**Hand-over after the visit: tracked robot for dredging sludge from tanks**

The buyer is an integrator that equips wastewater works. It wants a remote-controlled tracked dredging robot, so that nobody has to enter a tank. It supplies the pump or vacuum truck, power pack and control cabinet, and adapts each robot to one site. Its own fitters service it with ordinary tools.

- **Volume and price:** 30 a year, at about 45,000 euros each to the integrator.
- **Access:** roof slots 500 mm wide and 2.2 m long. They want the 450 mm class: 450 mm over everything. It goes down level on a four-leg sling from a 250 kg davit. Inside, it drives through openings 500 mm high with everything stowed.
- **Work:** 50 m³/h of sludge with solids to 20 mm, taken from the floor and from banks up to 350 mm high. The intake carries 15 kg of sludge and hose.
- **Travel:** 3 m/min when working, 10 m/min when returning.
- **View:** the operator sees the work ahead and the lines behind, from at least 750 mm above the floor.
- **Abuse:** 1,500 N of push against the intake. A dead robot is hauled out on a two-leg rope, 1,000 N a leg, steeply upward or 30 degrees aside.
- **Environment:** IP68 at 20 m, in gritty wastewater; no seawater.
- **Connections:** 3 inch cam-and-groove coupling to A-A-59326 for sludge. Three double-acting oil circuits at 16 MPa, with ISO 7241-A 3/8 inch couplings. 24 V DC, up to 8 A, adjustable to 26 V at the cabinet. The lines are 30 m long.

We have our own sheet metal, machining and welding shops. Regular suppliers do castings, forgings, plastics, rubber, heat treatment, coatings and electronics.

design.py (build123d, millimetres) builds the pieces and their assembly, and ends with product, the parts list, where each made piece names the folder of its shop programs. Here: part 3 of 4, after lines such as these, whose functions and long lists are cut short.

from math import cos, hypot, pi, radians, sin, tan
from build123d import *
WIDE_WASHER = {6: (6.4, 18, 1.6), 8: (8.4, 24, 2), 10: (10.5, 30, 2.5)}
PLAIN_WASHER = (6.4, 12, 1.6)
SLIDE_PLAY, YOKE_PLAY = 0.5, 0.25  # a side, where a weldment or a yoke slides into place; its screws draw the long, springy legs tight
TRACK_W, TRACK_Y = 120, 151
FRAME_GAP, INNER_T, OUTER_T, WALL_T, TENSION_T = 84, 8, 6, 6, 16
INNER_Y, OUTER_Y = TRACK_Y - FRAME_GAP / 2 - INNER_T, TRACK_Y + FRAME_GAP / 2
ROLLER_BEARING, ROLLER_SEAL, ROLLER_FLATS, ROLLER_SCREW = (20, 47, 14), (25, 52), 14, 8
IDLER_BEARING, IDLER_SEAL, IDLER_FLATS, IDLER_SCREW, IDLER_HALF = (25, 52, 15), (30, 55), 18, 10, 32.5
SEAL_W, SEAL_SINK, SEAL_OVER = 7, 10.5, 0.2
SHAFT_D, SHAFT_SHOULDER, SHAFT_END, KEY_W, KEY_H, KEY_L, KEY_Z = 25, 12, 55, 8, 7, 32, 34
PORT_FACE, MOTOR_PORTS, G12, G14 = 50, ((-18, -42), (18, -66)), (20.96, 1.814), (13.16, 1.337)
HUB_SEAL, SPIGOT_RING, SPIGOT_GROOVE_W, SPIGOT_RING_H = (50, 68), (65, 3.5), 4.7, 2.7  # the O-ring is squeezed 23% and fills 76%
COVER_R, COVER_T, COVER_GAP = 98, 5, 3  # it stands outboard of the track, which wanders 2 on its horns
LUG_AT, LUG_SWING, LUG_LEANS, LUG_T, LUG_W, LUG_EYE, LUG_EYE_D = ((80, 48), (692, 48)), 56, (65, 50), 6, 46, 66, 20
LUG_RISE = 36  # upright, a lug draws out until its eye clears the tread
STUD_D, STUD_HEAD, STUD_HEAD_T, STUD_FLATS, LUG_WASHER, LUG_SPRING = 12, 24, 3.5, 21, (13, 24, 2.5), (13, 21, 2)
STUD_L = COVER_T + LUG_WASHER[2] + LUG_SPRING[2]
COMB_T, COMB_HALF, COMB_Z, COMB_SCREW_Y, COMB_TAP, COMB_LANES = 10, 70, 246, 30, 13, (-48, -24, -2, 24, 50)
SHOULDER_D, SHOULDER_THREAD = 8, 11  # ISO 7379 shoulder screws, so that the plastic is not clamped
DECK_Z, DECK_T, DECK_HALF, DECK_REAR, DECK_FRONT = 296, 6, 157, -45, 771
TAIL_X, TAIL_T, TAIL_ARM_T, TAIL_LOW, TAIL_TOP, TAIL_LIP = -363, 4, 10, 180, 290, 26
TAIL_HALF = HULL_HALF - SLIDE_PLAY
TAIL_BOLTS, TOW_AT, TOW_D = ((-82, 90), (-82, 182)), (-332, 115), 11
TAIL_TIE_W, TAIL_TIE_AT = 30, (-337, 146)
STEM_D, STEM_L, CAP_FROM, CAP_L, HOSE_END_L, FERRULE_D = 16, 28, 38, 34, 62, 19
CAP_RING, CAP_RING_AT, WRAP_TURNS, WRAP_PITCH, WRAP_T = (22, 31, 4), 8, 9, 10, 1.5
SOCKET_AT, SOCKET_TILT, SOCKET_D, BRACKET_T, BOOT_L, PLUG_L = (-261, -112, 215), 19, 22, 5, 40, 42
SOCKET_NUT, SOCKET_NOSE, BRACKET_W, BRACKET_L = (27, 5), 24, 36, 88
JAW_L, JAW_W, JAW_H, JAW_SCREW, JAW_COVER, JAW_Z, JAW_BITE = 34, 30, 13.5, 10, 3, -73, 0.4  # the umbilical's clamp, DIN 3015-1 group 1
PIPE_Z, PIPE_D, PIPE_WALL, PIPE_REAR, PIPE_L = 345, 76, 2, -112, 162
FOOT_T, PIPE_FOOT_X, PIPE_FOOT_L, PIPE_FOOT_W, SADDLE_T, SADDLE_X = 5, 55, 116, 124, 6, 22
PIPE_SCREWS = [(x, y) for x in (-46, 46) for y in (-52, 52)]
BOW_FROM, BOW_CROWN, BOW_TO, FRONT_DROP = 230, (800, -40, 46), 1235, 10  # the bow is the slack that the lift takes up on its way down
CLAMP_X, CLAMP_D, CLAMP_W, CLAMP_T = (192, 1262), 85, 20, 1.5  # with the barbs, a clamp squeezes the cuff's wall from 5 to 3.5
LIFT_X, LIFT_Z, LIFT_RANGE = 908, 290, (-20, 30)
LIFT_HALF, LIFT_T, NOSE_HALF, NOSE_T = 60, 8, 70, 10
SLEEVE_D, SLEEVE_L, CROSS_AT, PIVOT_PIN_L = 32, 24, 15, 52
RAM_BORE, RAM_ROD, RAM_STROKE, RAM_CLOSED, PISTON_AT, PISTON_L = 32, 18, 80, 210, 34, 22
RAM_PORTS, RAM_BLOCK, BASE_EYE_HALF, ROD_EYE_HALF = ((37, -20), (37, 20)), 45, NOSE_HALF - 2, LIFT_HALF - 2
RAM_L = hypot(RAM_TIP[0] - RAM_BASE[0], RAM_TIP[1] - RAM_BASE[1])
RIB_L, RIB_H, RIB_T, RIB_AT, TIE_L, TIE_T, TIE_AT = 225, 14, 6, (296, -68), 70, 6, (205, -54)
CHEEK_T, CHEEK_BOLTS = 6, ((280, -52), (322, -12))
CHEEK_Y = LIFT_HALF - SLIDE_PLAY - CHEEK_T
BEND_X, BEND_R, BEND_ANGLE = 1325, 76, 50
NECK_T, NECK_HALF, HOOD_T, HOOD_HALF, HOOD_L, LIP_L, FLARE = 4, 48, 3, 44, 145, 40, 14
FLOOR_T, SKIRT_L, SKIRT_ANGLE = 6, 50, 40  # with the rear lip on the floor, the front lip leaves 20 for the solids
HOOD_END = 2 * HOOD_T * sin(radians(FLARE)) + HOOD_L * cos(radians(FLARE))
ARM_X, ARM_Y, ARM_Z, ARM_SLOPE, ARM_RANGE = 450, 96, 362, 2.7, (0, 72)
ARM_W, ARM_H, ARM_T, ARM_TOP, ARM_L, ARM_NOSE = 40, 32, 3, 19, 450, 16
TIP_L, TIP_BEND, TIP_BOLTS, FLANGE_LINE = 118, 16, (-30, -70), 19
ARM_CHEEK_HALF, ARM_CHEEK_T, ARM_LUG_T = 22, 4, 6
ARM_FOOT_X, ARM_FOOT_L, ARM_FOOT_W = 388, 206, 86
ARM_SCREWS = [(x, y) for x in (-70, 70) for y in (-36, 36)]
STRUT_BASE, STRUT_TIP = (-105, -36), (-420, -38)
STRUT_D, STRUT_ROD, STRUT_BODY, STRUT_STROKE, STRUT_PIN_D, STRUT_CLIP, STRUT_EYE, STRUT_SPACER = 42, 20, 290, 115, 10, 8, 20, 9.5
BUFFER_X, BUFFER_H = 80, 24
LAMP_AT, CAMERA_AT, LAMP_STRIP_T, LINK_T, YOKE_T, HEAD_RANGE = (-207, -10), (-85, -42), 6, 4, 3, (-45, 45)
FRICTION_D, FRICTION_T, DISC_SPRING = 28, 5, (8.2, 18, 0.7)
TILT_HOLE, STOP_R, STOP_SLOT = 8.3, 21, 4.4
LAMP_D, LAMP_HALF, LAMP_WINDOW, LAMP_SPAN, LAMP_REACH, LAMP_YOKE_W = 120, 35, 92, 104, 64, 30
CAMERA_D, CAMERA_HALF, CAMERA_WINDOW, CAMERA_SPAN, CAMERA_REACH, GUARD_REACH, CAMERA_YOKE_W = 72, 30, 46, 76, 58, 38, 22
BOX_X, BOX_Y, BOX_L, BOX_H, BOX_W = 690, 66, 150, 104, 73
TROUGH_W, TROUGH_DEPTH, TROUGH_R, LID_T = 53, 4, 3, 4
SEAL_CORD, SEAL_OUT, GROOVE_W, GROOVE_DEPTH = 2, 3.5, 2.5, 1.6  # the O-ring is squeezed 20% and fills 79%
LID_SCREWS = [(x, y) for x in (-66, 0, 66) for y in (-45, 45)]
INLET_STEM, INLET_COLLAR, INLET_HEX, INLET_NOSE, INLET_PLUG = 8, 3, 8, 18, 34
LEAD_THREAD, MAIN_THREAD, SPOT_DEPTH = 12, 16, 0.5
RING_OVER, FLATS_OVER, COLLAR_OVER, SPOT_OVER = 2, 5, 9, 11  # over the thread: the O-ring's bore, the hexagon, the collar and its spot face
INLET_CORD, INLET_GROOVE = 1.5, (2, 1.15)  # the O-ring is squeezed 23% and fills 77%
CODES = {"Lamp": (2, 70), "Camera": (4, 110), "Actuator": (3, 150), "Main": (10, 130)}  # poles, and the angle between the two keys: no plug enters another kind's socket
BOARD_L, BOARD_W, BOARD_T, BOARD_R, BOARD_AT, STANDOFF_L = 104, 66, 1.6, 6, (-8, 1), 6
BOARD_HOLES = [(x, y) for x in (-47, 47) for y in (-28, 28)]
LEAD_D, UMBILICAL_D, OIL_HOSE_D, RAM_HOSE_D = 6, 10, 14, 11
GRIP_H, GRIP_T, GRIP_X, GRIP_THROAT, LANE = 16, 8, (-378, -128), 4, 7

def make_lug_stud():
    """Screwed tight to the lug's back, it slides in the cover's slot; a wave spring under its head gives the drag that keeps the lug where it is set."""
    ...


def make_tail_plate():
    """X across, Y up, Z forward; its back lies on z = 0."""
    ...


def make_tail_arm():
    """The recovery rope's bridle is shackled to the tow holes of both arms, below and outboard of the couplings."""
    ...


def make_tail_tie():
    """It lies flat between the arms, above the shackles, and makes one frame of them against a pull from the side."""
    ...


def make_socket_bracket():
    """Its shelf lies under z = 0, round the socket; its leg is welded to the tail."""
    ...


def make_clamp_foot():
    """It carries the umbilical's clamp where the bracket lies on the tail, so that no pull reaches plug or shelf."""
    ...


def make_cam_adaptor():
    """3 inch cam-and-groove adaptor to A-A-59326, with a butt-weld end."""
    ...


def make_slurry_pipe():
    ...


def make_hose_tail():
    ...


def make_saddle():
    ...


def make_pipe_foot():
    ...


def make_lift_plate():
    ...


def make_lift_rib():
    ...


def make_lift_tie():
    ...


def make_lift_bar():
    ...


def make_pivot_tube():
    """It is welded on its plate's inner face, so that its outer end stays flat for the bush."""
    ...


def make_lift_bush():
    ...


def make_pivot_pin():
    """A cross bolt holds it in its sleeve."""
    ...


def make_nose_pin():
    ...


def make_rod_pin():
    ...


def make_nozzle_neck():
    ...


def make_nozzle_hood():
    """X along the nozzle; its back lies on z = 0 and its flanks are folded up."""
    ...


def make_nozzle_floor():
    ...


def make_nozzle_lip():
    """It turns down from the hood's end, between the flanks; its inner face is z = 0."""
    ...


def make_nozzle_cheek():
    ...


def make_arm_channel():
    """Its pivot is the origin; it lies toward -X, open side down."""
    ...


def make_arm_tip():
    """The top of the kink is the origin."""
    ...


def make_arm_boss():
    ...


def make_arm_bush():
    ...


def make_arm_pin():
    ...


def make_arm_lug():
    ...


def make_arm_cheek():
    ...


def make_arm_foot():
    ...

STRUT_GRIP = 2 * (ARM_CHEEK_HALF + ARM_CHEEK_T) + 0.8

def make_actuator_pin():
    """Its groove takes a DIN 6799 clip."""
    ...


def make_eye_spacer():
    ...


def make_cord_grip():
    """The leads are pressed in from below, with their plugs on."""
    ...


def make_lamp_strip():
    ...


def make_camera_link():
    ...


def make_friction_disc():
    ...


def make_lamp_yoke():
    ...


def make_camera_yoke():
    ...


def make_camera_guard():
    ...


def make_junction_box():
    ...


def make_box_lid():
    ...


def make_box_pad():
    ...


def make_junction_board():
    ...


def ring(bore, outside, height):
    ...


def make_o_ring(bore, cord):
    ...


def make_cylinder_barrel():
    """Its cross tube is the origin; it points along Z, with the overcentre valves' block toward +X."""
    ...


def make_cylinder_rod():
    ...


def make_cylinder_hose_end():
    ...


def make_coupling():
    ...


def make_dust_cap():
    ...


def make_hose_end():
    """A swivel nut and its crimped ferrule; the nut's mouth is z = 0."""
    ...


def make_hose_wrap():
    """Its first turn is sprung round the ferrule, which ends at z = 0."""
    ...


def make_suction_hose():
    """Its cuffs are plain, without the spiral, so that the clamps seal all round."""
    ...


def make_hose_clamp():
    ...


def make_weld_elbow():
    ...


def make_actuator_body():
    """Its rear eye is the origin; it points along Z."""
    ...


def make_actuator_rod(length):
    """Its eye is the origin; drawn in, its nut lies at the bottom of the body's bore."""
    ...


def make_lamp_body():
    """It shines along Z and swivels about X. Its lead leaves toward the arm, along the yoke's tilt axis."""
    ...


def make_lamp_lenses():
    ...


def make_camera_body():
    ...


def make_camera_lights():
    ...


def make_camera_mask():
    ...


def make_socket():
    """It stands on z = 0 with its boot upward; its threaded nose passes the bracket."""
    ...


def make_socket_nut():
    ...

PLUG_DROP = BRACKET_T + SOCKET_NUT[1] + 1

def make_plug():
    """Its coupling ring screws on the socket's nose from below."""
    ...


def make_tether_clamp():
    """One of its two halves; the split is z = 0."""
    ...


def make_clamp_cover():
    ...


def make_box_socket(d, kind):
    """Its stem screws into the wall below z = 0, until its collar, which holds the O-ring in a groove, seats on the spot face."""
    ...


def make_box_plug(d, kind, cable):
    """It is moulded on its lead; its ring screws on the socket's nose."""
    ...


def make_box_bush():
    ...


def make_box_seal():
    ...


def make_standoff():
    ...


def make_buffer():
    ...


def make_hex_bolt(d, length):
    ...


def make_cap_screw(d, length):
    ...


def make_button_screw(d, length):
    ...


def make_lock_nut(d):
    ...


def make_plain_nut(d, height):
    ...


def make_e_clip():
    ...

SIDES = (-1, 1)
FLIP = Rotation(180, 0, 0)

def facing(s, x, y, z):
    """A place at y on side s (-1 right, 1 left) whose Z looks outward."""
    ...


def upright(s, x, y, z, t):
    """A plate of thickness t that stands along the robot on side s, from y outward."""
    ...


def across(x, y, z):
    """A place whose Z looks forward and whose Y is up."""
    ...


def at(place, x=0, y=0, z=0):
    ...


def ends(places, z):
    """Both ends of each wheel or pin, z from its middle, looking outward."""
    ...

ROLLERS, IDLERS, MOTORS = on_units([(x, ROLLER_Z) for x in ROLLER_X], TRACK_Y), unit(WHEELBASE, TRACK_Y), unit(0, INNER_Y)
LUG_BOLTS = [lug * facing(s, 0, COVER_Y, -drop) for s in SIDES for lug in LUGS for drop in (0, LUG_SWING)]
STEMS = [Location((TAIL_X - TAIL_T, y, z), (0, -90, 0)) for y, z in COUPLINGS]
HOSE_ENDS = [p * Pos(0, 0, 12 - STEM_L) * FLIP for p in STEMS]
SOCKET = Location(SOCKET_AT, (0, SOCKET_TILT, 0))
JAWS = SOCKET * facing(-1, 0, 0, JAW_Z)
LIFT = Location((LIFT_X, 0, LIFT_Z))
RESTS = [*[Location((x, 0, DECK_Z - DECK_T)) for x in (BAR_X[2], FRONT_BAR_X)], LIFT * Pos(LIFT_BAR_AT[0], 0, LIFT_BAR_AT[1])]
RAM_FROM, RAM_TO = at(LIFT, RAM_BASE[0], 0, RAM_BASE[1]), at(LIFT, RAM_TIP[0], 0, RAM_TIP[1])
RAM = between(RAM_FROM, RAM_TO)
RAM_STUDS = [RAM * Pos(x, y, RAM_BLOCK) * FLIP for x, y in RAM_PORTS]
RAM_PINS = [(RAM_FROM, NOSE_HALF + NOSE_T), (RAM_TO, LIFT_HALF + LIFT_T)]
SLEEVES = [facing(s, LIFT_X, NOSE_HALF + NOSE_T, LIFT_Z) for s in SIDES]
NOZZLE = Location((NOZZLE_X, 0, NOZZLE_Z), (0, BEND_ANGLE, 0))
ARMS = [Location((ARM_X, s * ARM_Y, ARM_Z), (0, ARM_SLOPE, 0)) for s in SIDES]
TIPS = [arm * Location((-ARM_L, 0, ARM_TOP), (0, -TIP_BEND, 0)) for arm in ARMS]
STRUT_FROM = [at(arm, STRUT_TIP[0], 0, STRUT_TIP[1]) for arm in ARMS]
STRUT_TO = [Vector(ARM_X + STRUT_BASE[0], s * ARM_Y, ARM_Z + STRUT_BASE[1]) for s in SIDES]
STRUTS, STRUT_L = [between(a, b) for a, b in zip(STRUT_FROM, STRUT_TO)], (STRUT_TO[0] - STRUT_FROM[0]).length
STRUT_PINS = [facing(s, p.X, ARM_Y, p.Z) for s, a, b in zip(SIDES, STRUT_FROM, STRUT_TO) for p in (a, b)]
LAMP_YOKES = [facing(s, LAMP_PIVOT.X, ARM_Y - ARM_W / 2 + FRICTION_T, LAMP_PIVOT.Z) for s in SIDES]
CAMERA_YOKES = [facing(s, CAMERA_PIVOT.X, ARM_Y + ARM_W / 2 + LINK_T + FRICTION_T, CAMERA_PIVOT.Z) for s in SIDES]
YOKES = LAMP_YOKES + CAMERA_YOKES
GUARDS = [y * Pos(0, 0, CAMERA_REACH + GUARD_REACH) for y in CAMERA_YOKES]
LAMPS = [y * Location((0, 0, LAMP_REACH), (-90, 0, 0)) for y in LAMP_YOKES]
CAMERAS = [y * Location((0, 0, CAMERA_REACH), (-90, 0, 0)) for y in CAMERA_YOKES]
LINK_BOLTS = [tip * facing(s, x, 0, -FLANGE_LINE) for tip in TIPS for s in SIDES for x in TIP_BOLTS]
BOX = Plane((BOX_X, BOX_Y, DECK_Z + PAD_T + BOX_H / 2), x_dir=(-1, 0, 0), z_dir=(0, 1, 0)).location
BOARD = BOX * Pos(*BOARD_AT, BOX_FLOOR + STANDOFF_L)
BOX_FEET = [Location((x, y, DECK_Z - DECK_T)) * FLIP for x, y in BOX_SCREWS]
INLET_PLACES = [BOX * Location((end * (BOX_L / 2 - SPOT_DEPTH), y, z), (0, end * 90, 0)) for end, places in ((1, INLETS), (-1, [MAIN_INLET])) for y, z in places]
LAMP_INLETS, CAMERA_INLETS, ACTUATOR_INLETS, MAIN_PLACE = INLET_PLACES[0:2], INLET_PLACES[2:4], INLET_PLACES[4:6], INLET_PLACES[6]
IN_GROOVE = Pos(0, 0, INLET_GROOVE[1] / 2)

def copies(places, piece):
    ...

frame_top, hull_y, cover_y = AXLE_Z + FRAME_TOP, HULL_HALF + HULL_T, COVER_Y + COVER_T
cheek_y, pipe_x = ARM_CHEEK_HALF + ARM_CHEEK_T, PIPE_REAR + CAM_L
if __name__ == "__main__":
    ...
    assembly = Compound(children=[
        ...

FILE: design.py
        *copies([p * FLIP * Pos(0, 0, LUG_WASHER[2]) for p in LUG_BOLTS], ring(*LUG_SPRING)),  # Lug spring
        *copies([p * Pos(0, 0, COVER_T - STUD_L) for p in LUG_BOLTS], make_lug_stud()),  # Lug stud

        across(TAIL_X - TAIL_T, 0, 0) * make_tail_plate(),  # Tail plate-1
        *copies([upright(s, 0, TAIL_HALF - TAIL_ARM_T, 0, TAIL_ARM_T) for s in SIDES], make_tail_arm()),  # Tail arm
        Location((TAIL_TIE_AT[0], 0, TAIL_TIE_AT[1])) * make_tail_tie(),  # Tail tie-1
        SOCKET * make_socket_bracket(),  # Socket bracket-1
        *copies([facing(s, x, hull_y, z) for s in SIDES for x, z in TAIL_BOLTS], make_button_screw(10, 30)),  # Tail bolt
        *copies([facing(s, x, TAIL_HALF - TAIL_ARM_T, z) * FLIP for s in SIDES for x, z in TAIL_BOLTS], make_lock_nut(10)),  # Tail nut
        *copies(STEMS, make_coupling()),  # Oil coupling
        *copies([p * Pos(0, 0, -TAIL_T) * FLIP for p in STEMS], make_plain_nut(16, 8)),  # Bulkhead nut
        *copies([p * Pos(0, 0, CAP_FROM) for p in STEMS], make_dust_cap()),  # Dust cap
        *copies([p * Pos(0, 0, CAP_RING_AT) for p in STEMS], ring(*CAP_RING)),  # Cap ring
        *copies(HOSE_ENDS, make_hose_end()),  # Hose end
        *copies([p * Pos(0, 0, HOSE_END_L) for p in HOSE_ENDS], make_hose_wrap()),  # Hose wrap
        SOCKET * make_socket(),  # Umbilical socket-1
        SOCKET * Pos(0, 0, -BRACKET_T) * FLIP * make_socket_nut(),  # Socket nut-1
        SOCKET * Pos(0, 0, -PLUG_DROP) * make_plug(),  # Umbilical plug-1
        JAWS * Pos(0, 0, -JAW_H) * make_clamp_foot(),  # Clamp foot-1
        *copies(ends([JAWS], 0), make_tether_clamp()),  # Tether clamp
        JAWS * Pos(0, 0, JAW_H) * make_clamp_cover(),  # Clamp cover-1
        *copies([JAWS * Pos(s * JAW_SCREW, 0, JAW_H + JAW_COVER) for s in SIDES], make_cap_screw(6, 40)),  # Clamp screw

        across(PIPE_REAR, 0, PIPE_Z) * make_cam_adaptor(),  # Cam adaptor-1
        across(pipe_x, 0, PIPE_Z) * make_slurry_pipe(),  # Slurry pipe-1
        *copies([across(pipe_x + PIPE_L, 0, PIPE_Z), across(BEND_X, 0, PIPE_Z - FRONT_DROP) * FLIP], make_hose_tail()),  # Hose tail
        *copies([across(PIPE_FOOT_X + s * SADDLE_X - SADDLE_T / 2, 0, PIPE_Z) for s in SIDES], make_saddle()),  # Saddle
        Location((PIPE_FOOT_X, 0, DECK_Z)) * make_pipe_foot(),  # Pipe foot-1
        *copies([Location((PIPE_FOOT_X + x, y, DECK_Z + FOOT_T)) for x, y in PIPE_SCREWS], make_cap_screw(6, 12)),  # Pipe screw
        Location((0, 0, PIPE_Z)) * make_suction_hose(),  # Suction hose-1
        *copies([across(x, 0, z) * Rotation(0, 0, turn) for x, z, turn in zip(CLAMP_X, (PIPE_Z, PIPE_Z - FRONT_DROP), (120, 270))], make_hose_clamp()),  # Hose clamp

        *copies([upright(s, LIFT_X, LIFT_HALF, LIFT_Z, LIFT_T) for s in SIDES], make_lift_plate()),  # Lift plate
        *copies([LIFT * Location((RIB_AT[0], s * (LIFT_HALF + LIFT_T), RIB_AT[1]), (0, -45, 90 - 90 * s)) for s in SIDES], make_lift_rib()),  # Lift rib
        LIFT * Pos(TIE_AT[0], 0, TIE_AT[1]) * make_lift_tie(),  # Lift tie-1
        RESTS[2] * make_lift_bar(),  # Lift bar-1
        *copies([facing(s, LIFT_X, LIFT_HALF + LIFT_T, LIFT_Z) for s in SIDES], make_pivot_tube()),  # Pivot tube
        *copies([facing(s, p.X, y, p.Z) for p, y in ((LIFT.position, LIFT_HALF + LIFT_T), (RAM_FROM, BASE_EYE_HALF), (RAM_TO, ROD_EYE_HALF)) for s in SIDES], make_lift_bush()),  # Lift bush
        *copies([p * Pos(0, 0, SLEEVE_L) for p in SLEEVES], make_pivot_pin()),  # Pivot pin
        *copies([p * Location((SLEEVE_D / 2, 0, CROSS_AT), (0, 90, 0)) for p in SLEEVES], make_hex_bolt(6, 45)),  # Cross bolt
        *copies([p * Location((-SLEEVE_D / 2, 0, CROSS_AT), (0, -90, 0)) for p in SLEEVES], make_lock_nut(6)),  # Cross nut
        facing(-1, RAM_FROM.X, NOSE_HALF + NOSE_T, RAM_FROM.Z) * make_nose_pin(),  # Nose pin-1
        facing(-1, RAM_TO.X, LIFT_HALF + LIFT_T, RAM_TO.Z) * make_rod_pin(),  # Rod pin-1
        *copies([facing(1, p.X, y, p.Z) for p, y in RAM_PINS], ring(*WIDE_WASHER[8])),  # Pin washer
        *copies([facing(1, p.X, y + WIDE_WASHER[8][2], p.Z) for p, y in RAM_PINS], make_hex_bolt(8, 16)),  # Pin screw
        RAM * make_cylinder_barrel(),  # Cylinder barrel-1
        RAM * Pos(0, 0, RAM_L) * make_cylinder_rod(),  # Cylinder rod-1
        *copies(RAM_STUDS, make_cylinder_hose_end()),  # Cylinder hose end

        Location((BEND_X, 0, PIPE_Z - FRONT_DROP)) * make_weld_elbow(),  # Weld elbow-1
        NOZZLE * across(0, 0, 0) * make_nozzle_neck(),  # Nozzle neck-1
        NOZZLE * Pos(NECK_T, 0, HOOD_HALF) * FLIP * make_nozzle_hood(),  # Nozzle hood-1
        NOZZLE * Pos(NECK_T, 0, -HOOD_HALF) * make_nozzle_floor(),  # Nozzle floor-1
        NOZZLE * Location((NECK_T + HOOD_END, 0, HOOD_HALF - HOOD_T), (0, SKIRT_ANGLE, 0)) * make_nozzle_lip(),  # Nozzle lip-1
        *copies([upright(s, LIFT_X, CHEEK_Y, LIFT_Z, CHEEK_T) for s in SIDES], make_nozzle_cheek()),  # Nozzle cheek
        *copies([LIFT * facing(s, x, LIFT_HALF + LIFT_T, z) for s in SIDES for x, z in CHEEK_BOLTS], make_hex_bolt(10, 30)),  # Nozzle bolt
        *copies([LIFT * facing(s, x, CHEEK_Y, z) * FLIP for s in SIDES for x, z in CHEEK_BOLTS], make_lock_nut(10)),  # Nozzle nut

        *copies([Location((ARM_FOOT_X, s * ARM_Y, DECK_Z)) for s in SIDES], make_arm_foot()),  # Arm foot
        *copies([Pos(0, s * ARM_Y) * upright(k, ARM_X, ARM_CHEEK_HALF, ARM_Z, ARM_CHEEK_T) for s in SIDES for k in SIDES], make_arm_cheek()),  # Arm cheek
        *copies([Location((ARM_FOOT_X + x, s * ARM_Y + y, DECK_Z + FOOT_T)) for s in SIDES for x, y in ARM_SCREWS], make_cap_screw(6, 12)),  # Foot screw
        *copies([Location((BUFFER_X, s * ARM_Y, DECK_Z)) for s in SIDES], make_buffer()),  # Arm buffer
        *copies(ARMS, make_arm_channel()),  # Arm channel
        *copies(TIPS, make_arm_tip()),  # Arm tip
        *copies([arm * facing(1, 0, 0, 0) for arm in ARMS], make_arm_boss()),  # Arm boss
        *copies([arm * upright(s, STRUT_TIP[0], ARM_W / 2, STRUT_TIP[1], ARM_LUG_T) for arm in ARMS for s in SIDES], make_arm_lug()),  # Arm lug

        *copies([arm * facing(s, 0, ARM_W / 2, 0) for arm in ARMS for s in SIDES], make_arm_bush()),  # Arm bush
        *copies([facing(s, ARM_X, ARM_Y + cheek_y, ARM_Z) for s in SIDES], make_arm_pin()),  # Arm pin
        *copies([facing(s, ARM_X, ARM_Y - cheek_y, ARM_Z) * FLIP for s in SIDES], ring(*WIDE_WASHER[6])),  # Arm washer
        *copies([facing(s, ARM_X, ARM_Y - cheek_y - WIDE_WASHER[6][2], ARM_Z) * FLIP for s in SIDES], make_hex_bolt(6, 12)),  # Arm screw
        *copies([p * Rotation(0, 0, 90 - 90 * s) for s, p in zip(SIDES, STRUTS)], make_actuator_body()),  # Actuator body
        *copies([p * Pos(0, 0, STRUT_L) for p in STRUTS], make_actuator_rod(STRUT_L)),  # Actuator rod
        *copies([p * Pos(0, 0, cheek_y) for p in STRUT_PINS], make_actuator_pin()),  # Actuator pin
        *copies([p * Pos(0, 0, cheek_y - STRUT_GRIP - 1) * Rotation(0, 0, 180) for p in STRUT_PINS], make_e_clip()),  # Actuator clip
        *copies([e for p, half in zip(STRUT_PINS, 2 * (ARM_W / 2, ARM_CHEEK_HALF)) for e in ends([p], half - STRUT_SPACER - 0.25)], make_eye_spacer()),  # Eye spacer
        *copies([p for arm, tip in zip(ARMS, TIPS) for p in (*[arm * across(x, 0, ARM_TOP - ARM_T) for x in GRIP_X], tip * across(-TIP_L, 0, -ARM_T))], make_cord_grip()),  # Cord grip

        *copies([tip * upright(-s, 0, ARM_W / 2, 0, LAMP_STRIP_T) for s, tip in zip(SIDES, TIPS)], make_lamp_strip()),  # Lamp strip
        *copies([tip * upright(s, 0, ARM_W / 2, 0, LINK_T) for s, tip in zip(SIDES, TIPS)], make_camera_link()),  # Camera link
        *copies([p * Pos(0, 0, ARM_W / 2 + (LINK_T if abs(at(p, z=1).Y) > ARM_Y else LAMP_STRIP_T)) for p in LINK_BOLTS], make_button_screw(6, 20)),  # Link bolt
        *copies([p * Pos(0, 0, ARM_W / 2 - ARM_T) * FLIP for p in LINK_BOLTS], make_lock_nut(6)),  # Link nut
        *copies([y * FLIP for y in YOKES], make_friction_disc()),  # Friction disc
        *copies([y * Pos(0, 0, YOKE_T) for y in YOKES], ring(*DISC_SPRING)),  # Tilt spring
        *copies([y * Pos(0, 0, YOKE_T + DISC_SPRING[2]) for y in YOKES], make_hex_bolt(8, 25)),  # Tilt bolt
        *copies([y * FLIP * Pos(0, 0, FRICTION_T + t) for y, t in zip(YOKES, (LAMP_STRIP_T, LAMP_STRIP_T, LINK_T, LINK_T))], make_lock_nut(8)),  # Tilt nut
        *copies([y * Pos(-STOP_R, 0, YOKE_T) for y in YOKES], make_cap_screw(4, 10)),  # Stop screw
        *copies([y * Pos(-STOP_R, 0, 0) * FLIP for y in YOKES], make_plain_nut(4, 3.2)),  # Stop nut
        *copies(LAMP_YOKES, make_lamp_yoke()),  # Lamp yoke
        *copies(LAMPS, make_lamp_body()),  # Lamp body
        *copies([p * Pos(0, 0, LAMP_HALF - 14) for p in LAMPS], make_lamp_lenses()),  # Lamp lenses
        *copies([p * Location((s * (LAMP_SPAN / 2 + YOKE_PLAY + YOKE_T), 0, 0), (0, s * 90, 0)) for p in LAMPS for s in SIDES], make_cap_screw(6, 12)),  # Lamp screw
        *copies(CAMERA_YOKES, make_camera_yoke()),  # Camera yoke
        *copies([p * FLIP for p in GUARDS], make_camera_guard()),  # Camera guard
        *copies(GUARDS, make_button_screw(6, 8)),  # Guard screw
        *copies([p * FLIP * Pos(0, 0, YOKE_T) for p in GUARDS], make_plain_nut(6, 3)),  # Guard nut
        *copies(CAMERAS, make_camera_body()),  # Camera body
        *copies([p * Pos(0, 0, CAMERA_HALF - 8) for p in CAMERAS], make_camera_lights()),  # Camera lights
        *copies([p * Pos(0, 0, CAMERA_HALF - 7) for p in CAMERAS], make_camera_mask()),  # Camera mask
        *copies([p * Location((s * (CAMERA_SPAN / 2 + 2 * (YOKE_PLAY + YOKE_T)), 0, 0), (0, s * 90, 0)) for p in CAMERAS for s in SIDES], make_cap_screw(6, 16)),  # Camera screw

        BOX * make_junction_box(),  # Junction box-1
        BOX * Pos(0, 0, BOX_W - GROOVE_DEPTH + SEAL_CORD / 2) * make_box_seal(),  # Box seal-1
        BOX * Pos(0, 0, BOX_W) * make_box_lid(),  # Box lid-1
        *copies([BOX * Pos(x, y, BOX_W + LID_T) for x, y in LID_SCREWS], make_cap_screw(4, 14)),  # Lid screw
        Location((BOX_X, BOX_Y, DECK_Z)) * make_box_pad(),  # Box pad-1
        *copies(BOX_FEET, make_box_bush()),  # Box bush
        *copies([p * Pos(0, 0, PLAIN_WASHER[2]) for p in BOX_FEET], ring(*PLAIN_WASHER)),  # Box washer
        *copies([p * Pos(0, 0, 2 * PLAIN_WASHER[2]) for p in BOX_FEET], make_hex_bolt(6, 20)),  # Box screw
        BOARD * make_junction_board(),  # Junction board-1
        *copies([BOARD * Pos(x, y, -STANDOFF_L) for x, y in BOARD_HOLES], make_standoff()),  # Board standoff
        *copies([BOARD * Pos(x, y, BOARD_T) for x, y in BOARD_HOLES], make_cap_screw(3, 6)),  # Board screw
        *copies([p * IN_GROOVE for p in INLET_PLACES[:-1]], make_o_ring(LEAD_THREAD + RING_OVER, INLET_CORD)),  # Lead ring
        *copies(LAMP_INLETS, make_box_socket(LEAD_THREAD, "Lamp")),  # Lamp socket
        *copies(LAMP_INLETS, make_box_plug(LEAD_THREAD, "Lamp", LEAD_D)),  # Lamp plug
        *copies(CAMERA_INLETS, make_box_socket(LEAD_THREAD, "Camera")),  # Camera socket
        *copies(CAMERA_INLETS, make_box_plug(LEAD_THREAD, "Camera", LEAD_D)),  # Camera plug
        *copies(ACTUATOR_INLETS, make_box_socket(LEAD_THREAD, "Actuator")),  # Actuator socket
        *copies(ACTUATOR_INLETS, make_box_plug(LEAD_THREAD, "Actuator", LEAD_D)),  # Actuator plug
        MAIN_PLACE * IN_GROOVE * make_o_ring(MAIN_THREAD + RING_OVER, INLET_CORD),  # Main ring-1
        MAIN_PLACE * make_box_socket(MAIN_THREAD, "Main"),  # Main socket-1
        MAIN_PLACE * make_box_plug(MAIN_THREAD, "Main", UMBILICAL_D),  # Main plug-1
    ])

    def named(piece, count=1, batch=0):
        """The names of one batch of copies."""
        return [f"{piece}-{batch * count + k + 1}" for k in range(count)]

    def batch(k, **counts):
        return [name for piece, count in counts.items() for name in named(piece.replace("_", " "), count, k)]

    def made(name, material="stainless steel 304", finish="stainless steel", **more):
        return {name: {"folder": name.lower().replace(" ", "_"), "material": material, "finish": finish, **more}}

    def bought(name, what, finish="stainless steel", material="stainless steel 316", **more):
        return {name: {"bought": what, "finish": finish, "material": material, **more}}

    def thread(male, d, pitch, start, end):
        return {"male": male, "d": d, "pitch": pitch, "from": list(start), "to": list(end)}

    def put(names, way=None, travel=40, **more):
        names = [names] if isinstance(names, str) else names
        return {"put": names, **({"from": list(way), "travel": travel} if way else {}), **more}

    def group(name, *steps):
        return {"group": name, "steps": list(steps)}

    def joined(how, names, *others):
        return [[name, other, how] for name in ([names] if isinstance(names, str) else names) for other in others]

    def hinge(name, on, moves, point, axis=(0, 1, 0), **more):
        return {"name": name, "type": "hinge", "on": on, "moves": moves, "at": list(point), "axis": list(axis), **more}

    def via(body, point, way, place=Location()):
        """A point on a cable and its direction there."""
        start = at(place, *point)
        return [body, list(start), list((at(place, *(Vector(point) + Vector(way))) - start).normalized())]

    def cable(d, finish, *points):
        return {"d": d, "finish": finish, "through": list(points)}

    AHEAD, ASTERN, ABOVE, BELOW, PORT, STARBOARD = (1, 0, 0), (-1, 0, 0), (0, 0, 1), (0, 0, -1), (0, 1, 0), (0, -1, 0)
    HANDS = ("right", "left")
    MOTOR = "orbital hydraulic motor 160 cm3/rev, 16 MPa, SAE A flange, 25 mm shaft, epoxy-coated for immersion"
    CYLINDER = "double-acting hydraulic cylinder 32/18 x 80, 16 MPa, cross tubes 35/25, with twin overcentre valve"
    ACTUATOR = "tubular linear actuator 24 V 2.4 A, 1200 N, 16 mm/s, stroke 115, IP68, self-locking, with limit switches"
    LAMP = "underwater LED lamp 24 V 18 W, IP68"
    CAMERA = "underwater HD camera 12 V 3 W with LED ring, IP68"
    CAP = "dust cap with tether ring for ISO 7241-A 3/8 inch"

    pieces = {}
    for name in ("Hull wall", "Belly plate", "Front wall", "Deck bar", "Frame boss", "Nose bracket", "Pin sleeve", "Deck", "Inner plate", "Outer plate", "Top plate", "End wall",
                 "Cover spacer", "Roller", "Roller axle", "Idler hub", "Idler disc", "Idler axle", "Fork leg", "Fork bridge", "Shaft washer", "Side cover",
                 "Lifting lug", "Tail plate", "Tail arm", "Socket bracket", "Cam adaptor", "Slurry pipe", "Hose tail", "Saddle", "Pipe foot", "Lift plate", "Lift rib", "Lift tie", "Pivot tube",
                 "Nozzle neck", "Nozzle hood", "Nozzle floor", "Nozzle cheek", "Arm foot", "Arm cheek", "Arm channel", "Arm tip", "Arm boss", "Arm lug", "Lamp strip", "Camera link", "Lamp yoke",
                 "Camera yoke", "Camera guard", "Motor rib", "Fork rail", "Pin stop", "Clamp foot", "Nozzle lip", "Seal housing", "Tail tie", "Lift bar"):
        pieces |= made(name)
    for name in ("Pivot pin", "Nose pin", "Rod pin", "Arm pin", "Actuator pin", "Lug stud"):
        pieces |= made(name, "stainless steel 316")
    for name in ("Roller runner", "Idler runner", "Hub runner"):
        pieces |= made(name, "stainless steel 420")
    for name in ("Lift bush", "Arm bush", "Eye spacer", "Friction disc", "Hose comb", "Box pad"):
        pieces |= made(name, "acetal (POM)", "black plastic")
    for name in ("Junction box", "Box lid"):
        pieces |= made(name, "aluminium 6061-T6", "anodised aluminium")
    pieces |= made("Sprocket", "wear steel 450 HB", "zinc steel") | made("Sprocket hub", "alloy steel 42CrMo4", "zinc steel") | made("Slide strip", "HDPE", "white plastic")
    pieces |= made("Hose rest", "HDPE", "black plastic") | made("Cord grip", "rubber NBR", "black rubber") | made("Junction board", "FR4", "green plastic")
    pieces |= made("Tension wall", threads=[thread(False, 16, 2, (0, 0, 0), (0, 0, TENSION_T))])
    for name, size in {
        "Deck screw": "ISO7380 M8x20", "Frame bolt": "ISO4762 M12x30", "Strip screw": "ISO10642 M6x25", "Roller screw": "ISO7380 M8x20", "Idler screw": "ISO4762 M8x30",
        "Axle screw": "ISO7380 M10x20", "Tension screw": "ISO4017 M16x80", "Tension nut": "ISO4035 M16", "Motor bolt": "ISO4017 M12x45", "Motor nut": "ISO7040 M12",
        "Sprocket screw": "ISO4762 M8x30", "Shaft screw": "ISO4017 M8x25", "Cover screw": "ISO7380 M8x16", "Lug bolt": "ISO10642 M8x16", "Rest screw": "ISO10642 M6x20",
        "Tail bolt": "ISO7380 M10x30", "Tail nut": "ISO7040 M10", "Bulkhead nut": "ISO4035 M16x1.5", "Pipe screw": "ISO4762 M6x12", "Pin screw": "ISO4017 M8x16",
        "Nozzle bolt": "ISO4017 M10x30", "Nozzle nut": "ISO7040 M10", "Foot screw": "ISO4762 M6x12", "Arm screw": "ISO4017 M6x12", "Actuator clip": "DIN6799 8",
        "Link bolt": "ISO7380 M6x20", "Link nut": "ISO7040 M6", "Tilt bolt": "ISO4017 M8x25", "Tilt nut": "ISO7040 M8", "Lamp screw": "ISO4762 M6x12",
        "Camera screw": "ISO4762 M6x16", "Lid screw": "ISO4762 M4x14", "Box screw": "ISO4017 M6x20", "Board screw": "ISO4762 M3x6", "Stop screw": "ISO4762 M4x10",
        "Axle washer": "wide washer ISO 7093 for M10", "Roller washer": "wide washer ISO 7093 for M8", "Pin washer": "wide washer ISO 7093 for M8", "Arm washer": "wide washer ISO 7093 for M6",
        "Stop nut": "ISO4032 M4", "Box washer": "ISO7089 M6", "Cross bolt": "ISO4017 M6x45", "Cross nut": "ISO7040 M6", "Guard screw": "ISO7380 M6x8", "Guard nut": "ISO4035 M6",
        "Clamp screw": "ISO4762 M6x40", "Clamp cover": "cover plate DIN 3015-1 group 1",
        "Weld elbow": "stainless weld bend 76 x 2, radius 76", "Hose clamp": "T-bolt hose clamp 83-91 x 20",
    }.items():
        pieces |= bought(name, size)
    for wheel, number in (("Roller", 6204), ("Idler", 6205)):
        for which in ("inner", "outer"):  # stainless bearings, S6204 and S6205, open so that the grease passes
            pieces |= bought(f"{wheel} bearing {which}", f"BEARING {number}", material="stainless steel 420")
    for wheel, (shaft, outside) in (("Roller", ROLLER_SEAL), ("Idler", IDLER_SEAL), ("Hub", HUB_SEAL)):
        pieces |= bought(f"{wheel} seal", f"radial shaft seal {shaft} x {outside} x {SEAL_W} FKM for 5 bar, stainless spring", "#5a3a2a rubber", "rubber FKM")
    for name, (bore, cord) in (("Spigot", SPIGOT_RING), ("Lead", (LEAD_THREAD + RING_OVER, INLET_CORD)), ("Main", (MAIN_THREAD + RING_OVER, INLET_CORD))):
        pieces |= bought(f"{name} ring", f"ORING {bore}x{cord}", "black rubber", "rubber NBR")
    for name, d, amps in (("Lamp", LEAD_THREAD, 5), ("Camera", LEAD_THREAD, 5), ("Actuator", LEAD_THREAD, 5), ("Main", MAIN_THREAD, 10)):
        poles = f"{CODES[name][0]} poles, keys at {CODES[name][1]} degrees, 24 V {amps} A"
        pieces |= bought(f"{name} socket", f"keyed underwater bulkhead socket M{d} with tails, {poles}, IP68", "black plastic", "PPS-GF40",
                         threads=[thread(True, d, 1.5, (0, 0, 0), (0, 0, -INLET_STEM)), thread(True, d, 1, (0, 0, INLET_HEX), (0, 0, INLET_NOSE))])
        pieces |= bought(f"{name} plug", f"keyed underwater cable plug, {poles}, IP68", "grey plastic", "PPS-GF40", threads=[thread(False, d, 1, (0, 0, INLET_HEX + 2), (0, 0, INLET_NOSE))])
    swivels = lambda span: [thread(False, 6, 1, (s * span / 2, 0, 0), (s * (span / 2 - 12), 0, 0)) for s in SIDES]
    pieces |= (
        bought("Track", "rubber track 120 x 60 x 37 with steel cores", "black rubber", "rubber NR", grams=12000)
        | bought("Track motor", MOTOR, "black paint", "cast iron", grams=6700, threads=[thread(False, *G12, (x, PORT_FACE, z), (x, PORT_FACE - 15, z)) for x, z in MOTOR_PORTS])
        | bought("Motor shaft", MOTOR, "steel", "alloy steel 42CrMo4", grams=800, threads=[thread(False, 8, 1.25, (0, 0, SHAFT_END), (0, 0, SHAFT_END - 20))])
        | bought("Shaft key", "parallel key DIN 6885 A 8 x 7 x 32", "steel", "steel C45")
        | bought("Tilt spring", "disc spring 18 x 8.2 x 0.5, free 1.1, 230 N at 0.7", material="stainless spring steel 301")
        | bought("Lug spring", "wave spring 13 x 21, free 5, 20 N at 2", material="stainless spring steel 301") | bought("Lug washer", "NYLON M12", "white plastic", "PA6")
        | bought("Box bush", "insulating flange bush for M6, 8 x 5.5", "white plastic", "PA6")
        | bought("Tether clamp", "clamp body DIN 3015-1 group 1 for 10 mm, in two halves", "black plastic", "PP")
        | bought("Hose wrap", "spiral hose guard 14 x 17", "black plastic", "HDPE", grams=5, flexible=True)
        | bought("Comb screw", "shoulder screw ISO 7379 8 x 10, M6", threads=[thread(True, 6, 1, (0, 0, -COMB_T), (0, 0, -COMB_T - SHOULDER_THREAD))])
        | bought("Box seal", "O-ring 126 x 2 NBR", "black rubber", "rubber NBR")
        | bought("Motor elbow", "hose end with swivel G1/2 male, 90 degree, 16 MPa", grams=170, threads=[thread(True, *G12, (0, 0, 0), (0, 0, -12))])
        | bought("Cylinder barrel", CYLINDER, grams=2400, threads=[thread(False, *G14, (x, y, RAM_BLOCK), (x, y, RAM_BLOCK + 13)) for x, y in RAM_PORTS])
        | bought("Cylinder rod", CYLINDER, "chrome", grams=900)
        | bought("Cylinder hose end", "hose end with swivel G1/4 male, 16 MPa", grams=50, threads=[thread(True, *G14, (0, 0, 0), (0, 0, -11))])
        | bought("Oil coupling", "quick coupling ISO 7241-A 3/8 inch, bulkhead stem M16 x 1.5, 25 MPa", grams=150, threads=[thread(True, STEM_D, 1.5, (0, 0, 0), (0, 0, -STEM_L))])
        | bought("Hose end", "hose end with swivel nut M16 x 1.5, 16 MPa", grams=80, threads=[thread(False, STEM_D, 1.5, (0, 0, 0), (0, 0, 12))])
        | bought("Dust cap", CAP, "#e0353a plastic", "TPE", grams=18) | bought("Cap ring", CAP, "#e0353a plastic", "TPE", grams=2)
        | bought("Umbilical socket", "underwater bulkhead connector, 10 poles, 24 V 10 A", "black plastic", "PA6-GF30", grams=60, threads=[thread(True, SOCKET_D, 1.5, (0, 0, 0), (0, 0, -SOCKET_NOSE))])
        | bought("Socket nut", "panel lock nut M22 x 1.5", "black plastic", "PA6-GF30", threads=[thread(False, SOCKET_D, 1.5, (0, 0, 0), (0, 0, SOCKET_NUT[1]))])
        | bought("Umbilical plug", "underwater cable plug, 10 poles, 24 V 10 A", "black plastic", "PA6-GF30", grams=90, threads=[thread(False, SOCKET_D, 1.5, (0, 0, 0), (0, 0, PLUG_DROP - SOCKET_NOSE))])
        | bought("Suction hose", "suction hose 76 x 88, soft PVC on a steel wire spiral, with plain cuffs, bend radius 200", "#9cc49a plastic", "TPE", grams=2600)
        | bought("Actuator body", ACTUATOR, "chrome", grams=1150) | bought("Actuator rod", ACTUATOR, "chrome", grams=250)
        | bought("Arm buffer", "rubber buffer 20 x 24 with M6 stud", "black rubber", "rubber NR", grams=15, threads=[thread(True, 6, 1, (0, 0, 0), (0, 0, -10))])
        | bought("Lamp body", LAMP, grams=950, threads=swivels(LAMP_SPAN)) | bought("Lamp lenses", LAMP, "#cfdde6 plastic", "glass", grams=90, inside="#6c7a80 plastic")
        | bought("Camera body", CAMERA, grams=600, threads=swivels(CAMERA_SPAN)) | bought("Camera lights", CAMERA, "white plastic", "PC", grams=5) | bought("Camera mask", CAMERA, "black plastic", "glass", grams=10)
        | bought("Board standoff", "hexagon spacer M3 x 6, male and female", "brass", "brass C360", threads=[thread(True, 3, 0.5, (0, 0, 0), (0, 0, -4)), thread(False, 3, 0.5, (0, 0, STANDOFF_L), (0, 0, 1))])
    )

    bodies = {
        "frame": ["Belly plate-1"],
        "lift": [*batch(0, Lift_plate=2, Lift_rib=2, Lift_tie=1, Lift_bar=1, Pivot_tube=2, Lift_bush=2, Rod_pin=1, Weld_elbow=1, Nozzle_neck=1, Nozzle_hood=1, Nozzle_floor=1, Nozzle_lip=1, Nozzle_cheek=2, Nozzle_bolt=4, Nozzle_nut=4),
                 *batch(1, Hose_tail=1, Hose_clamp=1, Pin_stop=1, Pin_washer=1, Pin_screw=1), *batch(2, Hose_rest=1, Rest_screw=2)],
        "cylinder barrel": batch(0, Cylinder_barrel=1, Cylinder_hose_end=2) + batch(1, Lift_bush=2),
        "cylinder rod": ["Cylinder rod-1", *batch(2, Lift_bush=2)],
    }
    joints = [
        hinge("lift", "frame", "lift", LIFT.position, STARBOARD, range=list(LIFT_RANGE), flexes="Suction hose-1"),  # it turns on its pins; the hose spans the hinge, nearly straight at -20; at +30 it arches to radius 240, or lies on its rests at 210 if it is soft and full
        hinge("cylinder swing", "frame", "cylinder barrel", RAM_FROM, STARBOARD, range=[-20, 26]),
        {"name": "cylinder stroke", "type": "slide", "on": "cylinder barrel", "moves": "cylinder rod", "at": list(RAM_FROM), "axis": list((RAM_TO - RAM_FROM).normalized()), "range": [RAM_CLOSED - RAM_L, RAM_CLOSED + RAM_STROKE - RAM_L]},
    ]
    loops = [{"between": ["cylinder rod", "lift"], "at": list(RAM_TO), "axis": list(PORT)}]
    drives = [{"joint": "lift", "by": ["Cylinder barrel-1", "Cylinder rod-1"], "rated": 600, "peak": 900, "speed": 15, "brake": True}]  # the brake is the overcentre valve, which gives way at 16 MPa if the nozzle is rammed
    couples = []

    # Welds are TIG: butt seams along the slurry line, fillets elsewhere. Cut edges are deburred. Screws in tapped holes, and the plain nuts, take medium threadlocker.
    # Axle screws, runners, and the shaft washers with their screws take sealant, which closes grease ways and keyways; screws in aluminium take a jointing compound against corrosion.
    walls, lift_plates = named("Hull wall", 2), named("Lift plate", 2)
    joins = [
        *joined("weld", ["Belly plate-1", "Front wall-1", *named("Deck bar", 4)], *walls), *joined("weld", named("Nose bracket", 2), "Front wall-1"),
        *joined("weld", named("Tail arm", 2), "Tail plate-1", "Tail tie-1"), ["Socket bracket-1", "Tail arm-1", "weld"], ["Clamp foot-1", "Socket bracket-1", "weld"],
        *joined("weld", ["Cam adaptor-1", "Hose tail-1", *named("Saddle", 2)], "Slurry pipe-1"), *joined("weld", named("Saddle", 2), "Pipe foot-1"),
        *joined("weld", ["Lift tie-1", "Lift bar-1"], *lift_plates), ["Pin stop-1", "Nose bracket-1", "weld"], ["Pin stop-2", "Lift plate-1", "weld"],
        *joined("press", named("Lift bush", 2, 1), "Cylinder barrel-1"), *joined("press", named("Lift bush", 2, 2), "Cylinder rod-1"),
        *joined("weld", ["Hose tail-2", "Nozzle neck-1"], "Weld elbow-1"), *joined("weld", ["Nozzle hood-1", "Nozzle floor-1"], "Nozzle neck-1"),
        *joined("weld", ["Nozzle hood-1", *named("Nozzle cheek", 2)], "Nozzle floor-1"), ["Nozzle lip-1", "Nozzle hood-1", "weld"],
        *joined("clamp", ["Hose tail-1", "Hose clamp-1", "Hose tail-2", "Hose clamp-2"], "Suction hose-1"),
        *[[cap, stem, "press"] for cap, stem in zip(named("Dust cap", 6), named("Oil coupling", 6))],
        *[[wrap, end, "clamp"] for wrap, end in zip(named("Hose wrap", 6), named("Hose end", 6))],
    ]

    def wheel(kind, k, shell, out):
        """Joins and steps for one roller or idler: a bearing, the axle, the other bearing, the seals, the runners. Each goes in from its own end, down to a shoulder."""
        axle, (inner, outer, seals, runners) = f"{kind} axle-{k + 1}", [named(f"{kind} {part}", 2, k) for part in ("bearing inner", "bearing outer", "seal", "runner")]
        ways = (out, tuple(-v for v in out))
        joins.extend([*joined("press", runners, axle), *joined("press", outer + seals, shell)])
        return outer + seals, [put(shell), put([inner[0], outer[0]], ways[0], 35), put(axle, ways[1], 100), put([inner[1], outer[1]], ways[1], 50),
                               *[put(pair[e], ways[e], 35) for pair in (seals, runners) for e in (0, 1)]]

    track_steps, cover_steps, arm_steps = [], [], []
    for k, (s, hand) in enumerate(zip(SIDES, HANDS)):
        n, out, inward, idler_end, motor_end = k + 1, (0, s, 0), (0, -s, 0), (-s, 0, 0), (s, 0, 0)

        joins += [*joined("weld", named("Frame boss", 6, k), walls[k]), [f"Pin sleeve-{n}", f"Nose bracket-{n}", "weld"], *joined("weld", batch(k, Pivot_tube=1, Lift_rib=1), lift_plates[k]),
                  [f"Lift bush-{n}", f"Pivot tube-{n}", "press"], *joined("weld", f"Motor rib-{n}", f"Inner plate-{n}", f"End wall-{n}"),
                  [f"Fork rail-{2 * n - 1}", f"Outer plate-{n}", "weld"], [f"Fork rail-{2 * n}", f"Inner plate-{n}", "weld"], [f"Top plate-{n}", f"End wall-{n}", "weld"],
                  *joined("weld", batch(k, Top_plate=1, End_wall=1, Tension_wall=1), f"Inner plate-{n}"), *joined("weld", batch(k, Top_plate=1, End_wall=1, Tension_wall=1, Cover_spacer=4), f"Outer plate-{n}"),
                  *joined("weld", named("Fork leg", 2, k), f"Fork bridge-{n}"), [f"Hub seal-{n}", f"Seal housing-{n}", "press"], [f"Hub runner-{n}", f"Sprocket hub-{n}", "press"]]
        bodies[f"{hand} sprocket"] = batch(k, Motor_shaft=1, Shaft_key=1, Sprocket_hub=1, Hub_runner=1, Sprocket=1, Sprocket_screw=6, Shaft_washer=1, Shaft_screw=1)
        turning, idler_steps = wheel("Idler", k, f"Idler hub-{n}", out)
        bodies[f"{hand} idler"] = batch(k, Idler_hub=1, Idler_disc=1, Idler_screw=6) + turning
        joints += [hinge(f"{hand} track", "frame", f"{hand} sprocket", at(MOTORS[k], z=TRACK_Y - INNER_Y)), hinge(f"{hand} idler", "frame", f"{hand} idler", IDLERS[k].position)]
        drives.append({"joint": f"{hand} track", "by": batch(k, Track_motor=1, Motor_shaft=1), "rated": 250, "peak": 340, "speed": 100, "brake": False})
        couples.append({"follows": f"{hand} idler", "drive": f"{hand} track", "between": [f"Idler disc-{n}", f"Sprocket-{n}"], "belt": f"Track-{n}"})
        roller_steps = []
        for r in range(3 * k, 3 * k + 3):
            name = f"{hand} roller {r % 3 + 1}"
            turning, steps = wheel("Roller", r, f"Roller-{r + 1}", out)
            bodies[name] = [f"Roller-{r + 1}", *turning]
            joints.append(hinge(name, "frame", name, ROLLERS[r].position))
            couples.append({"follows": name, "drive": f"{hand} track", "between": [f"Roller-{r + 1}", f"Sprocket-{n}"], "belt": f"Track-{n}"})
            roller_steps += [group(name, *steps), put(f"@{name}", BELOW, 90), put(f"Roller washer-{r + 1}", out, 15), put(f"Roller screw-{r + 1}", out, 30)]
        track_steps += [
            group(f"{hand} track unit",
                  put(f"Inner plate-{n}"), put([*batch(k, End_wall=1, Tension_wall=1), f"Fork rail-{2 * n}"], out), put(f"Motor rib-{n}", out),
                  group(f"{hand} outer plate", put(f"Outer plate-{n}"), put(named("Cover spacer", 4, k), out), put(f"Fork rail-{2 * n - 1}", inward)), put(f"@{hand} outer plate", out), put(f"Top plate-{n}", ABOVE),
                  put(batch(k, Track_motor=1, Motor_shaft=1), inward, 70), put(f"Shaft key-{n}", idler_end, 15),
                  group(f"{hand} dirt seal", put(f"Seal housing-{n}"), put(f"Hub seal-{n}", out, 15), put(f"Spigot ring-{n}", inward, 10)), put(f"@{hand} dirt seal", out, 55),
                  put(named("Motor bolt", 2, k), out, 50), put(named("Motor nut", 2, k), inward, 20),
                  group(f"{hand} hub", put(f"Sprocket hub-{n}"), put(f"Hub runner-{n}", inward, 20)), put(f"@{hand} hub", out, 55), put(f"Sprocket-{n}", out, 30), put(named("Sprocket screw", 6, k), out, 30), put(f"Shaft washer-{n}", out), put(f"Shaft screw-{n}", out, 30),
                  put(f"Tension nut-{n}", BELOW, 100), put(f"Tension screw-{n}", motor_end, 70), *roller_steps,
                  group(f"{hand} fork", put(f"Fork bridge-{n}"), put(f"Fork leg-{2 * n - 1}", out), put(f"Fork leg-{2 * n}", inward)), put(f"@{hand} fork", idler_end, 180),
                  group(f"{hand} idler", *idler_steps, put(f"Idler disc-{n}", out, 50), put(named("Idler screw", 6, k), out, 30)), put(f"@{hand} idler", idler_end, 160),
                  put(f"Axle washer-{n}", out, 15), put(f"Axle screw-{n}", out, 30),
                  put(f"Slide strip-{n}", ABOVE), put(named("Strip screw", 3, k), ABOVE, 30)),
            put(f"@{hand} track unit", out, 170), put(named("Frame bolt", 6, k), out, 130), put(named("Motor elbow", 2, k), path=[[0, 0, 20], [-50 * s, 0, 10], [0, 0, 100]])]

        for g in (2 * k, 2 * k + 1):
            name = f"{hand} {('rear', 'front')[g % 2]} lug"
            pivot, lean, friction = LUG_BOLTS[2 * g].position, LUG_LEANS[g % 2], [f"Lug washer-{2 * g + 2}", f"Side cover-{n}"]
            upper, lower = [batch(2 * g + e, Lug_bolt=1, Lug_washer=1, Lug_spring=1, Lug_stud=1) for e in (0, 1)]
            bodies[f"{name} pivot"], bodies[name] = upper, [f"Lifting lug-{g + 1}", *lower]
            joints += [{"name": f"{name} rise", "type": "slide", "on": "frame", "moves": f"{name} pivot", "at": list(pivot), "axis": list(ABOVE), "range": [0, LUG_RISE], "after": {name: -lean}, "holds_by": friction},
                       hinge(name, f"{name} pivot", name, pivot, range=[-lean, 90 - lean], holds_by=friction)]
        cover_steps += [put(f"Track-{n}", in_place="wound"),  # the endless track is levered on with the idler backed off
                        group(f"{hand} cover", put(f"Side cover-{n}"), *[put(named(piece, 4, k), inward, 20) for piece in ("Lug washer", "Lug spring", "Lug stud")],
                              put(named("Lifting lug", 2, k), out), put(named("Lug bolt", 4, k), out, 25)),
                        put(f"@{hand} cover", out), put(named("Cover screw", 4, k), out, 25)]

        rear, front = 2 * k, 2 * k + 1
        bodies[f"{hand} arm"] = [*batch(k, Arm_channel=1, Arm_tip=1, Arm_boss=1, Arm_lug=2, Arm_bush=2, Lamp_strip=1, Camera_link=1, Link_bolt=4, Link_nut=4, Cord_grip=3), *batch(rear, Actuator_pin=1, Actuator_clip=1, Eye_spacer=2),
                                 *batch(k, Friction_disc=1, Tilt_spring=1, Tilt_bolt=1, Tilt_nut=1), *batch(k + 2, Friction_disc=1, Tilt_spring=1, Tilt_bolt=1, Tilt_nut=1)]
        bodies[f"{hand} actuator"], bodies[f"{hand} actuator rod"] = [f"Actuator body-{n}"], [f"Actuator rod-{n}"]
        bodies[f"{hand} lamp"] = batch(k, Lamp_yoke=1, Lamp_body=1, Lamp_lenses=1, Lamp_screw=2, Stop_screw=1, Stop_nut=1)
        bodies[f"{hand} camera"] = batch(k, Camera_yoke=1, Camera_guard=1, Guard_screw=1, Guard_nut=1, Camera_body=1, Camera_lights=1, Camera_mask=1, Camera_screw=2) + batch(k + 2, Stop_screw=1, Stop_nut=1)
        joins += [*joined("weld", named("Arm cheek", 2, k), f"Arm foot-{n}"), *joined("weld", batch(k, Arm_tip=1, Arm_boss=1, Arm_lug=2), f"Arm channel-{n}"), *joined("press", named("Arm bush", 2, k), f"Arm boss-{n}"),
                  *[[grip, f"Arm {where}-{n}", "glue"] for grip, where in zip(named("Cord grip", 3, k), ("channel", "channel", "tip"))]]
        joints += [
            hinge(f"{hand} arm", "frame", f"{hand} arm", ARMS[k].position, range=list(ARM_RANGE)),
            hinge(f"{hand} actuator swing", f"{hand} arm", f"{hand} actuator", STRUT_FROM[k], range=[-1, 12]),
            {"name": f"{hand} actuator stroke", "type": "slide", "on": f"{hand} actuator", "moves": f"{hand} actuator rod", "at": list(STRUT_TO[k]), "axis": list((STRUT_TO[k] - STRUT_FROM[k]).normalized()), "range": [0, STRUT_STROKE]},
            hinge(f"{hand} lamp tilt", f"{hand} arm", f"{hand} lamp", LAMP_YOKES[k].position, range=list(HEAD_RANGE), holds_by=[f"Friction disc-{n}", f"Lamp yoke-{n}"]),
            hinge(f"{hand} camera tilt", f"{hand} arm", f"{hand} camera", CAMERA_YOKES[k].position, range=list(HEAD_RANGE), holds_by=[f"Friction disc-{n + 2}", f"Camera yoke-{n}"]),
        ]
        loops.append({"between": [f"{hand} actuator rod", "frame"], "at": list(STRUT_TO[k]), "axis": list(PORT)})
        drives.append({"joint": f"{hand} arm", "by": batch(k, Actuator_body=1, Actuator_rod=1), "rated": 45, "peak": 50, "speed": 10, "brake": True})  # the brake is the self-locking screw
        link_bolts, link_nuts, tip_way = named("Link bolt", 4, k), named("Link nut", 4, k), {-1: STARBOARD, 1: PORT}
        arm_steps += [
            group(f"{hand} arm base", put(f"Arm foot-{n}"), put(named("Arm cheek", 2, k), ABOVE)), put(f"@{hand} arm base", ABOVE), put([*named("Foot screw", 4, k), f"Arm buffer-{n}"], ABOVE, 20),
            put(batch(k, Actuator_body=1, Actuator_rod=1), ABOVE, 80), put(batch(k, Eye_spacer=4), ABOVE, 50), put(f"Actuator pin-{front + 1}", out, 65), put(f"Actuator clip-{front + 1}", AHEAD, 20),
            group(f"{hand} arm",
                  put(f"Arm channel-{n}"), put(f"Arm boss-{n}", BELOW), put(f"Arm tip-{n}", ASTERN),
                  *[put(f"{piece}-{2 * k + e + 1}", tip_way[side], 25) for piece in ("Arm lug", "Arm bush") for e, side in enumerate(SIDES)],
                  put(named("Cord grip", 3, k), BELOW, 50), put(f"Lamp strip-{n}", inward), put(f"Camera link-{n}", out), put(link_nuts, BELOW, 30), put(link_bolts[:2], STARBOARD, 24), put(link_bolts[2:], PORT, 24),
                  put([f"Friction disc-{n}", f"Friction disc-{n + 2}"], out, 20),
                  *[step for head, j in (("Lamp", n), ("Camera", n + 2)) for step in (
                      group(f"{hand} {head} yoke", put(f"{head} yoke-{n}"), put(f"Stop screw-{j}", out, 15), put(f"Stop nut-{j}", inward, 12)),
                      put(f"@{hand} {head} yoke", out, 20), put(f"Tilt spring-{j}", out, 10), put(f"Tilt bolt-{j}", out, 30))],
                  put([f"Tilt nut-{n}", f"Tilt nut-{n + 2}"], inward, 15), put(batch(k, Lamp_body=1, Lamp_lenses=1), out, 90), put(batch(k, Camera_body=1, Camera_lights=1, Camera_mask=1), out, 60),
                  group(f"{hand} guard", put(f"Camera guard-{n}"), put(f"Guard screw-{n}", out, 15), put(f"Guard nut-{n}", inward, 12)), put(f"@{hand} guard", out, 40),
                  *[put(f"{piece}-{2 * k + e + 1}", (side, 0, 0), 17) for piece in ("Camera screw", "Lamp screw") for e, side in enumerate(SIDES)]),
            put(f"@{hand} arm", ABOVE, 80), put(f"Arm pin-{n}", out, 60), put(f"Arm washer-{n}", inward, 15), put(f"Arm screw-{n}", inward, 15),
            put(f"Actuator pin-{rear + 1}", out, 65), put(f"Actuator clip-{rear + 1}", AHEAD, 20)]

    socket_up, ram_back, nozzle_way = at(SOCKET, z=1) - SOCKET.position, (RAM_FROM - RAM_TO).normalized(), at(NOZZLE, x=1) - NOZZLE.position
    nozzle_up = at(NOZZLE, z=1) - NOZZLE.position
    order = [
        put("Belly plate-1"), put("Hull wall-1", STARBOARD), put("Hull wall-2", PORT), put("Front wall-1", AHEAD), put(named("Deck bar", 4), ABOVE),
        put(named("Frame boss", 6, 0), STARBOARD), put(named("Frame boss", 6, 1), PORT), put(named("Nose bracket", 2), AHEAD), put(["Pin sleeve-1", "Pin stop-1"], STARBOARD), put("Pin sleeve-2", PORT),
        group("tail", put("Tail plate-1"), put(named("Tail arm", 2), AHEAD), put("Tail tie-1", BELOW, 60), put("Socket bracket-1", STARBOARD), put("Clamp foot-1", STARBOARD), put(named("Oil coupling", 6), ASTERN), put(named("Bulkhead nut", 6), AHEAD),
              put(named("Hose end", 6), AHEAD, 20), put(named("Hose wrap", 6), AHEAD, 20), put(named("Cap ring", 6), ASTERN, 60), put(named("Dust cap", 6), ASTERN),
              put("Umbilical socket-1", socket_up), put("Socket nut-1", -socket_up, 20), put("Umbilical plug-1", path=[list(-15 * socket_up), [0, -50, 0]]),
              put("Tether clamp-2", STARBOARD), put("Tether clamp-1", STARBOARD), put("Clamp cover-1", STARBOARD), put(named("Clamp screw", 2), STARBOARD, 45)),
        put("@tail", ASTERN, 70), put(named("Tail bolt", 2, 0), STARBOARD, 30), put(named("Tail bolt", 2, 1), PORT, 30), put(named("Tail nut", 2, 0), PORT, 20), put(named("Tail nut", 2, 1), STARBOARD, 20),
        group("cylinder", put(["Cylinder barrel-1", "Cylinder rod-1"]), put(["Lift bush-3", "Lift bush-5"], STARBOARD, 20), put(["Lift bush-4", "Lift bush-6"], PORT, 20), put(named("Cylinder hose end", 2), ram_back, 20)),
        put("@cylinder", AHEAD, 190), put("Nose pin-1", STARBOARD, 170),
        group("lift", put("Lift plate-1"), put(["Pivot tube-1", "Lift tie-1", "Lift bar-1"], PORT), put("Lift plate-2", PORT), put("Pivot tube-2", PORT),
              put(["Lift rib-1", "Pin stop-2"], STARBOARD, 30), put("Lift rib-2", PORT, 30), put("Lift bush-1", STARBOARD, 20), put("Lift bush-2", PORT, 20)),
        put("@lift", ABOVE, 200), put("Pivot pin-1", STARBOARD, 60), put("Pivot pin-2", PORT, 60), put(named("Cross bolt", 2), AHEAD, 50), put(named("Cross nut", 2), ASTERN, 20),
        put("Rod pin-1", STARBOARD, 170), put(named("Pin washer", 2), PORT, 20), put(named("Pin screw", 2), PORT, 20),
        *track_steps, *cover_steps, put(named("Hose comb", 2), ABOVE, 60), put(named("Comb screw", 4), ASTERN, 25), put(named("Hose rest", 3), ABOVE), put(named("Rest screw", 6), ABOVE, 25),

        group("deck", put("Deck-1"),
              group("junction box", put("Junction box-1"), put(named("Board standoff", 4), PORT, 80), put("Junction board-1", PORT, 80), put(named("Board screw", 4), PORT, 80),
                    put(named("Lead ring", 6), ASTERN, 10), put(batch(0, Lamp_socket=2, Camera_socket=2, Actuator_socket=2), ASTERN, 20), put("Main ring-1", AHEAD, 10), put("Main socket-1", AHEAD, 20),
                    put("Box seal-1", PORT), put("Box lid-1", PORT), put(named("Lid screw", 6), PORT, 25)),
              put("Box pad-1", ABOVE), put("@junction box", ABOVE), *[put(named(piece, 4), BELOW, 25) for piece in ("Box bush", "Box washer", "Box screw")]),
        put("@deck", ABOVE, 60), put(named("Deck screw", 6), ABOVE, 25),
        group("pipe", put("Slurry pipe-1"), put("Cam adaptor-1", ASTERN), put("Hose tail-1", AHEAD), put(named("Saddle", 2), BELOW), put("Pipe foot-1", BELOW)),
        put("@pipe", ABOVE), put(named("Pipe screw", 4), ABOVE, 20),
        *arm_steps, put(batch(0, Lamp_plug=2, Camera_plug=2, Actuator_plug=2), ASTERN, 15), put("Main plug-1", AHEAD, 15),
        group("hose", put("Suction hose-1"), put("Hose clamp-1", ASTERN, 75), put("Hose clamp-2", AHEAD, 65)), put("@hose", AHEAD, 85),
        group("nozzle", put("Nozzle neck-1"), put("Nozzle hood-1", nozzle_way), put("Nozzle floor-1", -nozzle_up), put("Nozzle lip-1", nozzle_way), put("Weld elbow-1", -nozzle_way), put("Hose tail-2", ASTERN), put(named("Nozzle cheek", 2), -nozzle_up)),
        put("@nozzle", AHEAD, 160), put(named("Nozzle bolt", 2, 0), STARBOARD, 35), put(named("Nozzle bolt", 2, 1), PORT, 35), put(named("Nozzle nut", 2, 0), PORT, 18), put(named("Nozzle nut", 2, 1), STARBOARD, 18),
    ]

    # Oil, 16 MPa from the power pack's valves: lower right and middle couplings to the right motor, both left ones to the left motor, upper right and middle ones to the lift cylinder.
    # 24 V, 8 A from the shore cabinet through the umbilical to J1; 12 V, 0.5 A from the board's regulator.
    # The umbilical is 30 m of 2 x 2.5 mm2 and four screened pairs: 0.48 ohm, so that the cabinet's 26 V are still 22.8 V at the full 6.6 A. The recovery rope takes the drag of the lines.
    # Lamps, 24 V 0.75 A: J3 left, J6 right. Cameras, 12 V 0.25 A: J4 left, J7 right; their video goes ashore through J2.
    # Actuators, 24 V 2.4 A: J5 left, J8 right, from the board's two 3.6 A bridges, which the cabinet switches through J2; a bridge cuts out after half a second over 3 A. The actuators' limit switches are built in.
    # Each lead is plugged in outside the box, in a socket that takes only its own kind; an actuator's third pole is blind.
    # The sockets' crimped tails are clicked into their header plugs on the bench, before the lid goes on.
    # The stop button is on the remote and the cabinet: it centres the valves, unloads the pump and cuts the 24 V.
    # No oil hose is taut: each has 4% of slack or more, for its shortening under pressure, in a loop or a sag inside the hull, and bends to radius 55 at the least
    BLACK, WHITE, RED = "black rubber", "white plastic", "#e0353a plastic"
    LOOP_X, LOOP_LOW, SAG_X, SAG_Z = 190, 86, 480, 125
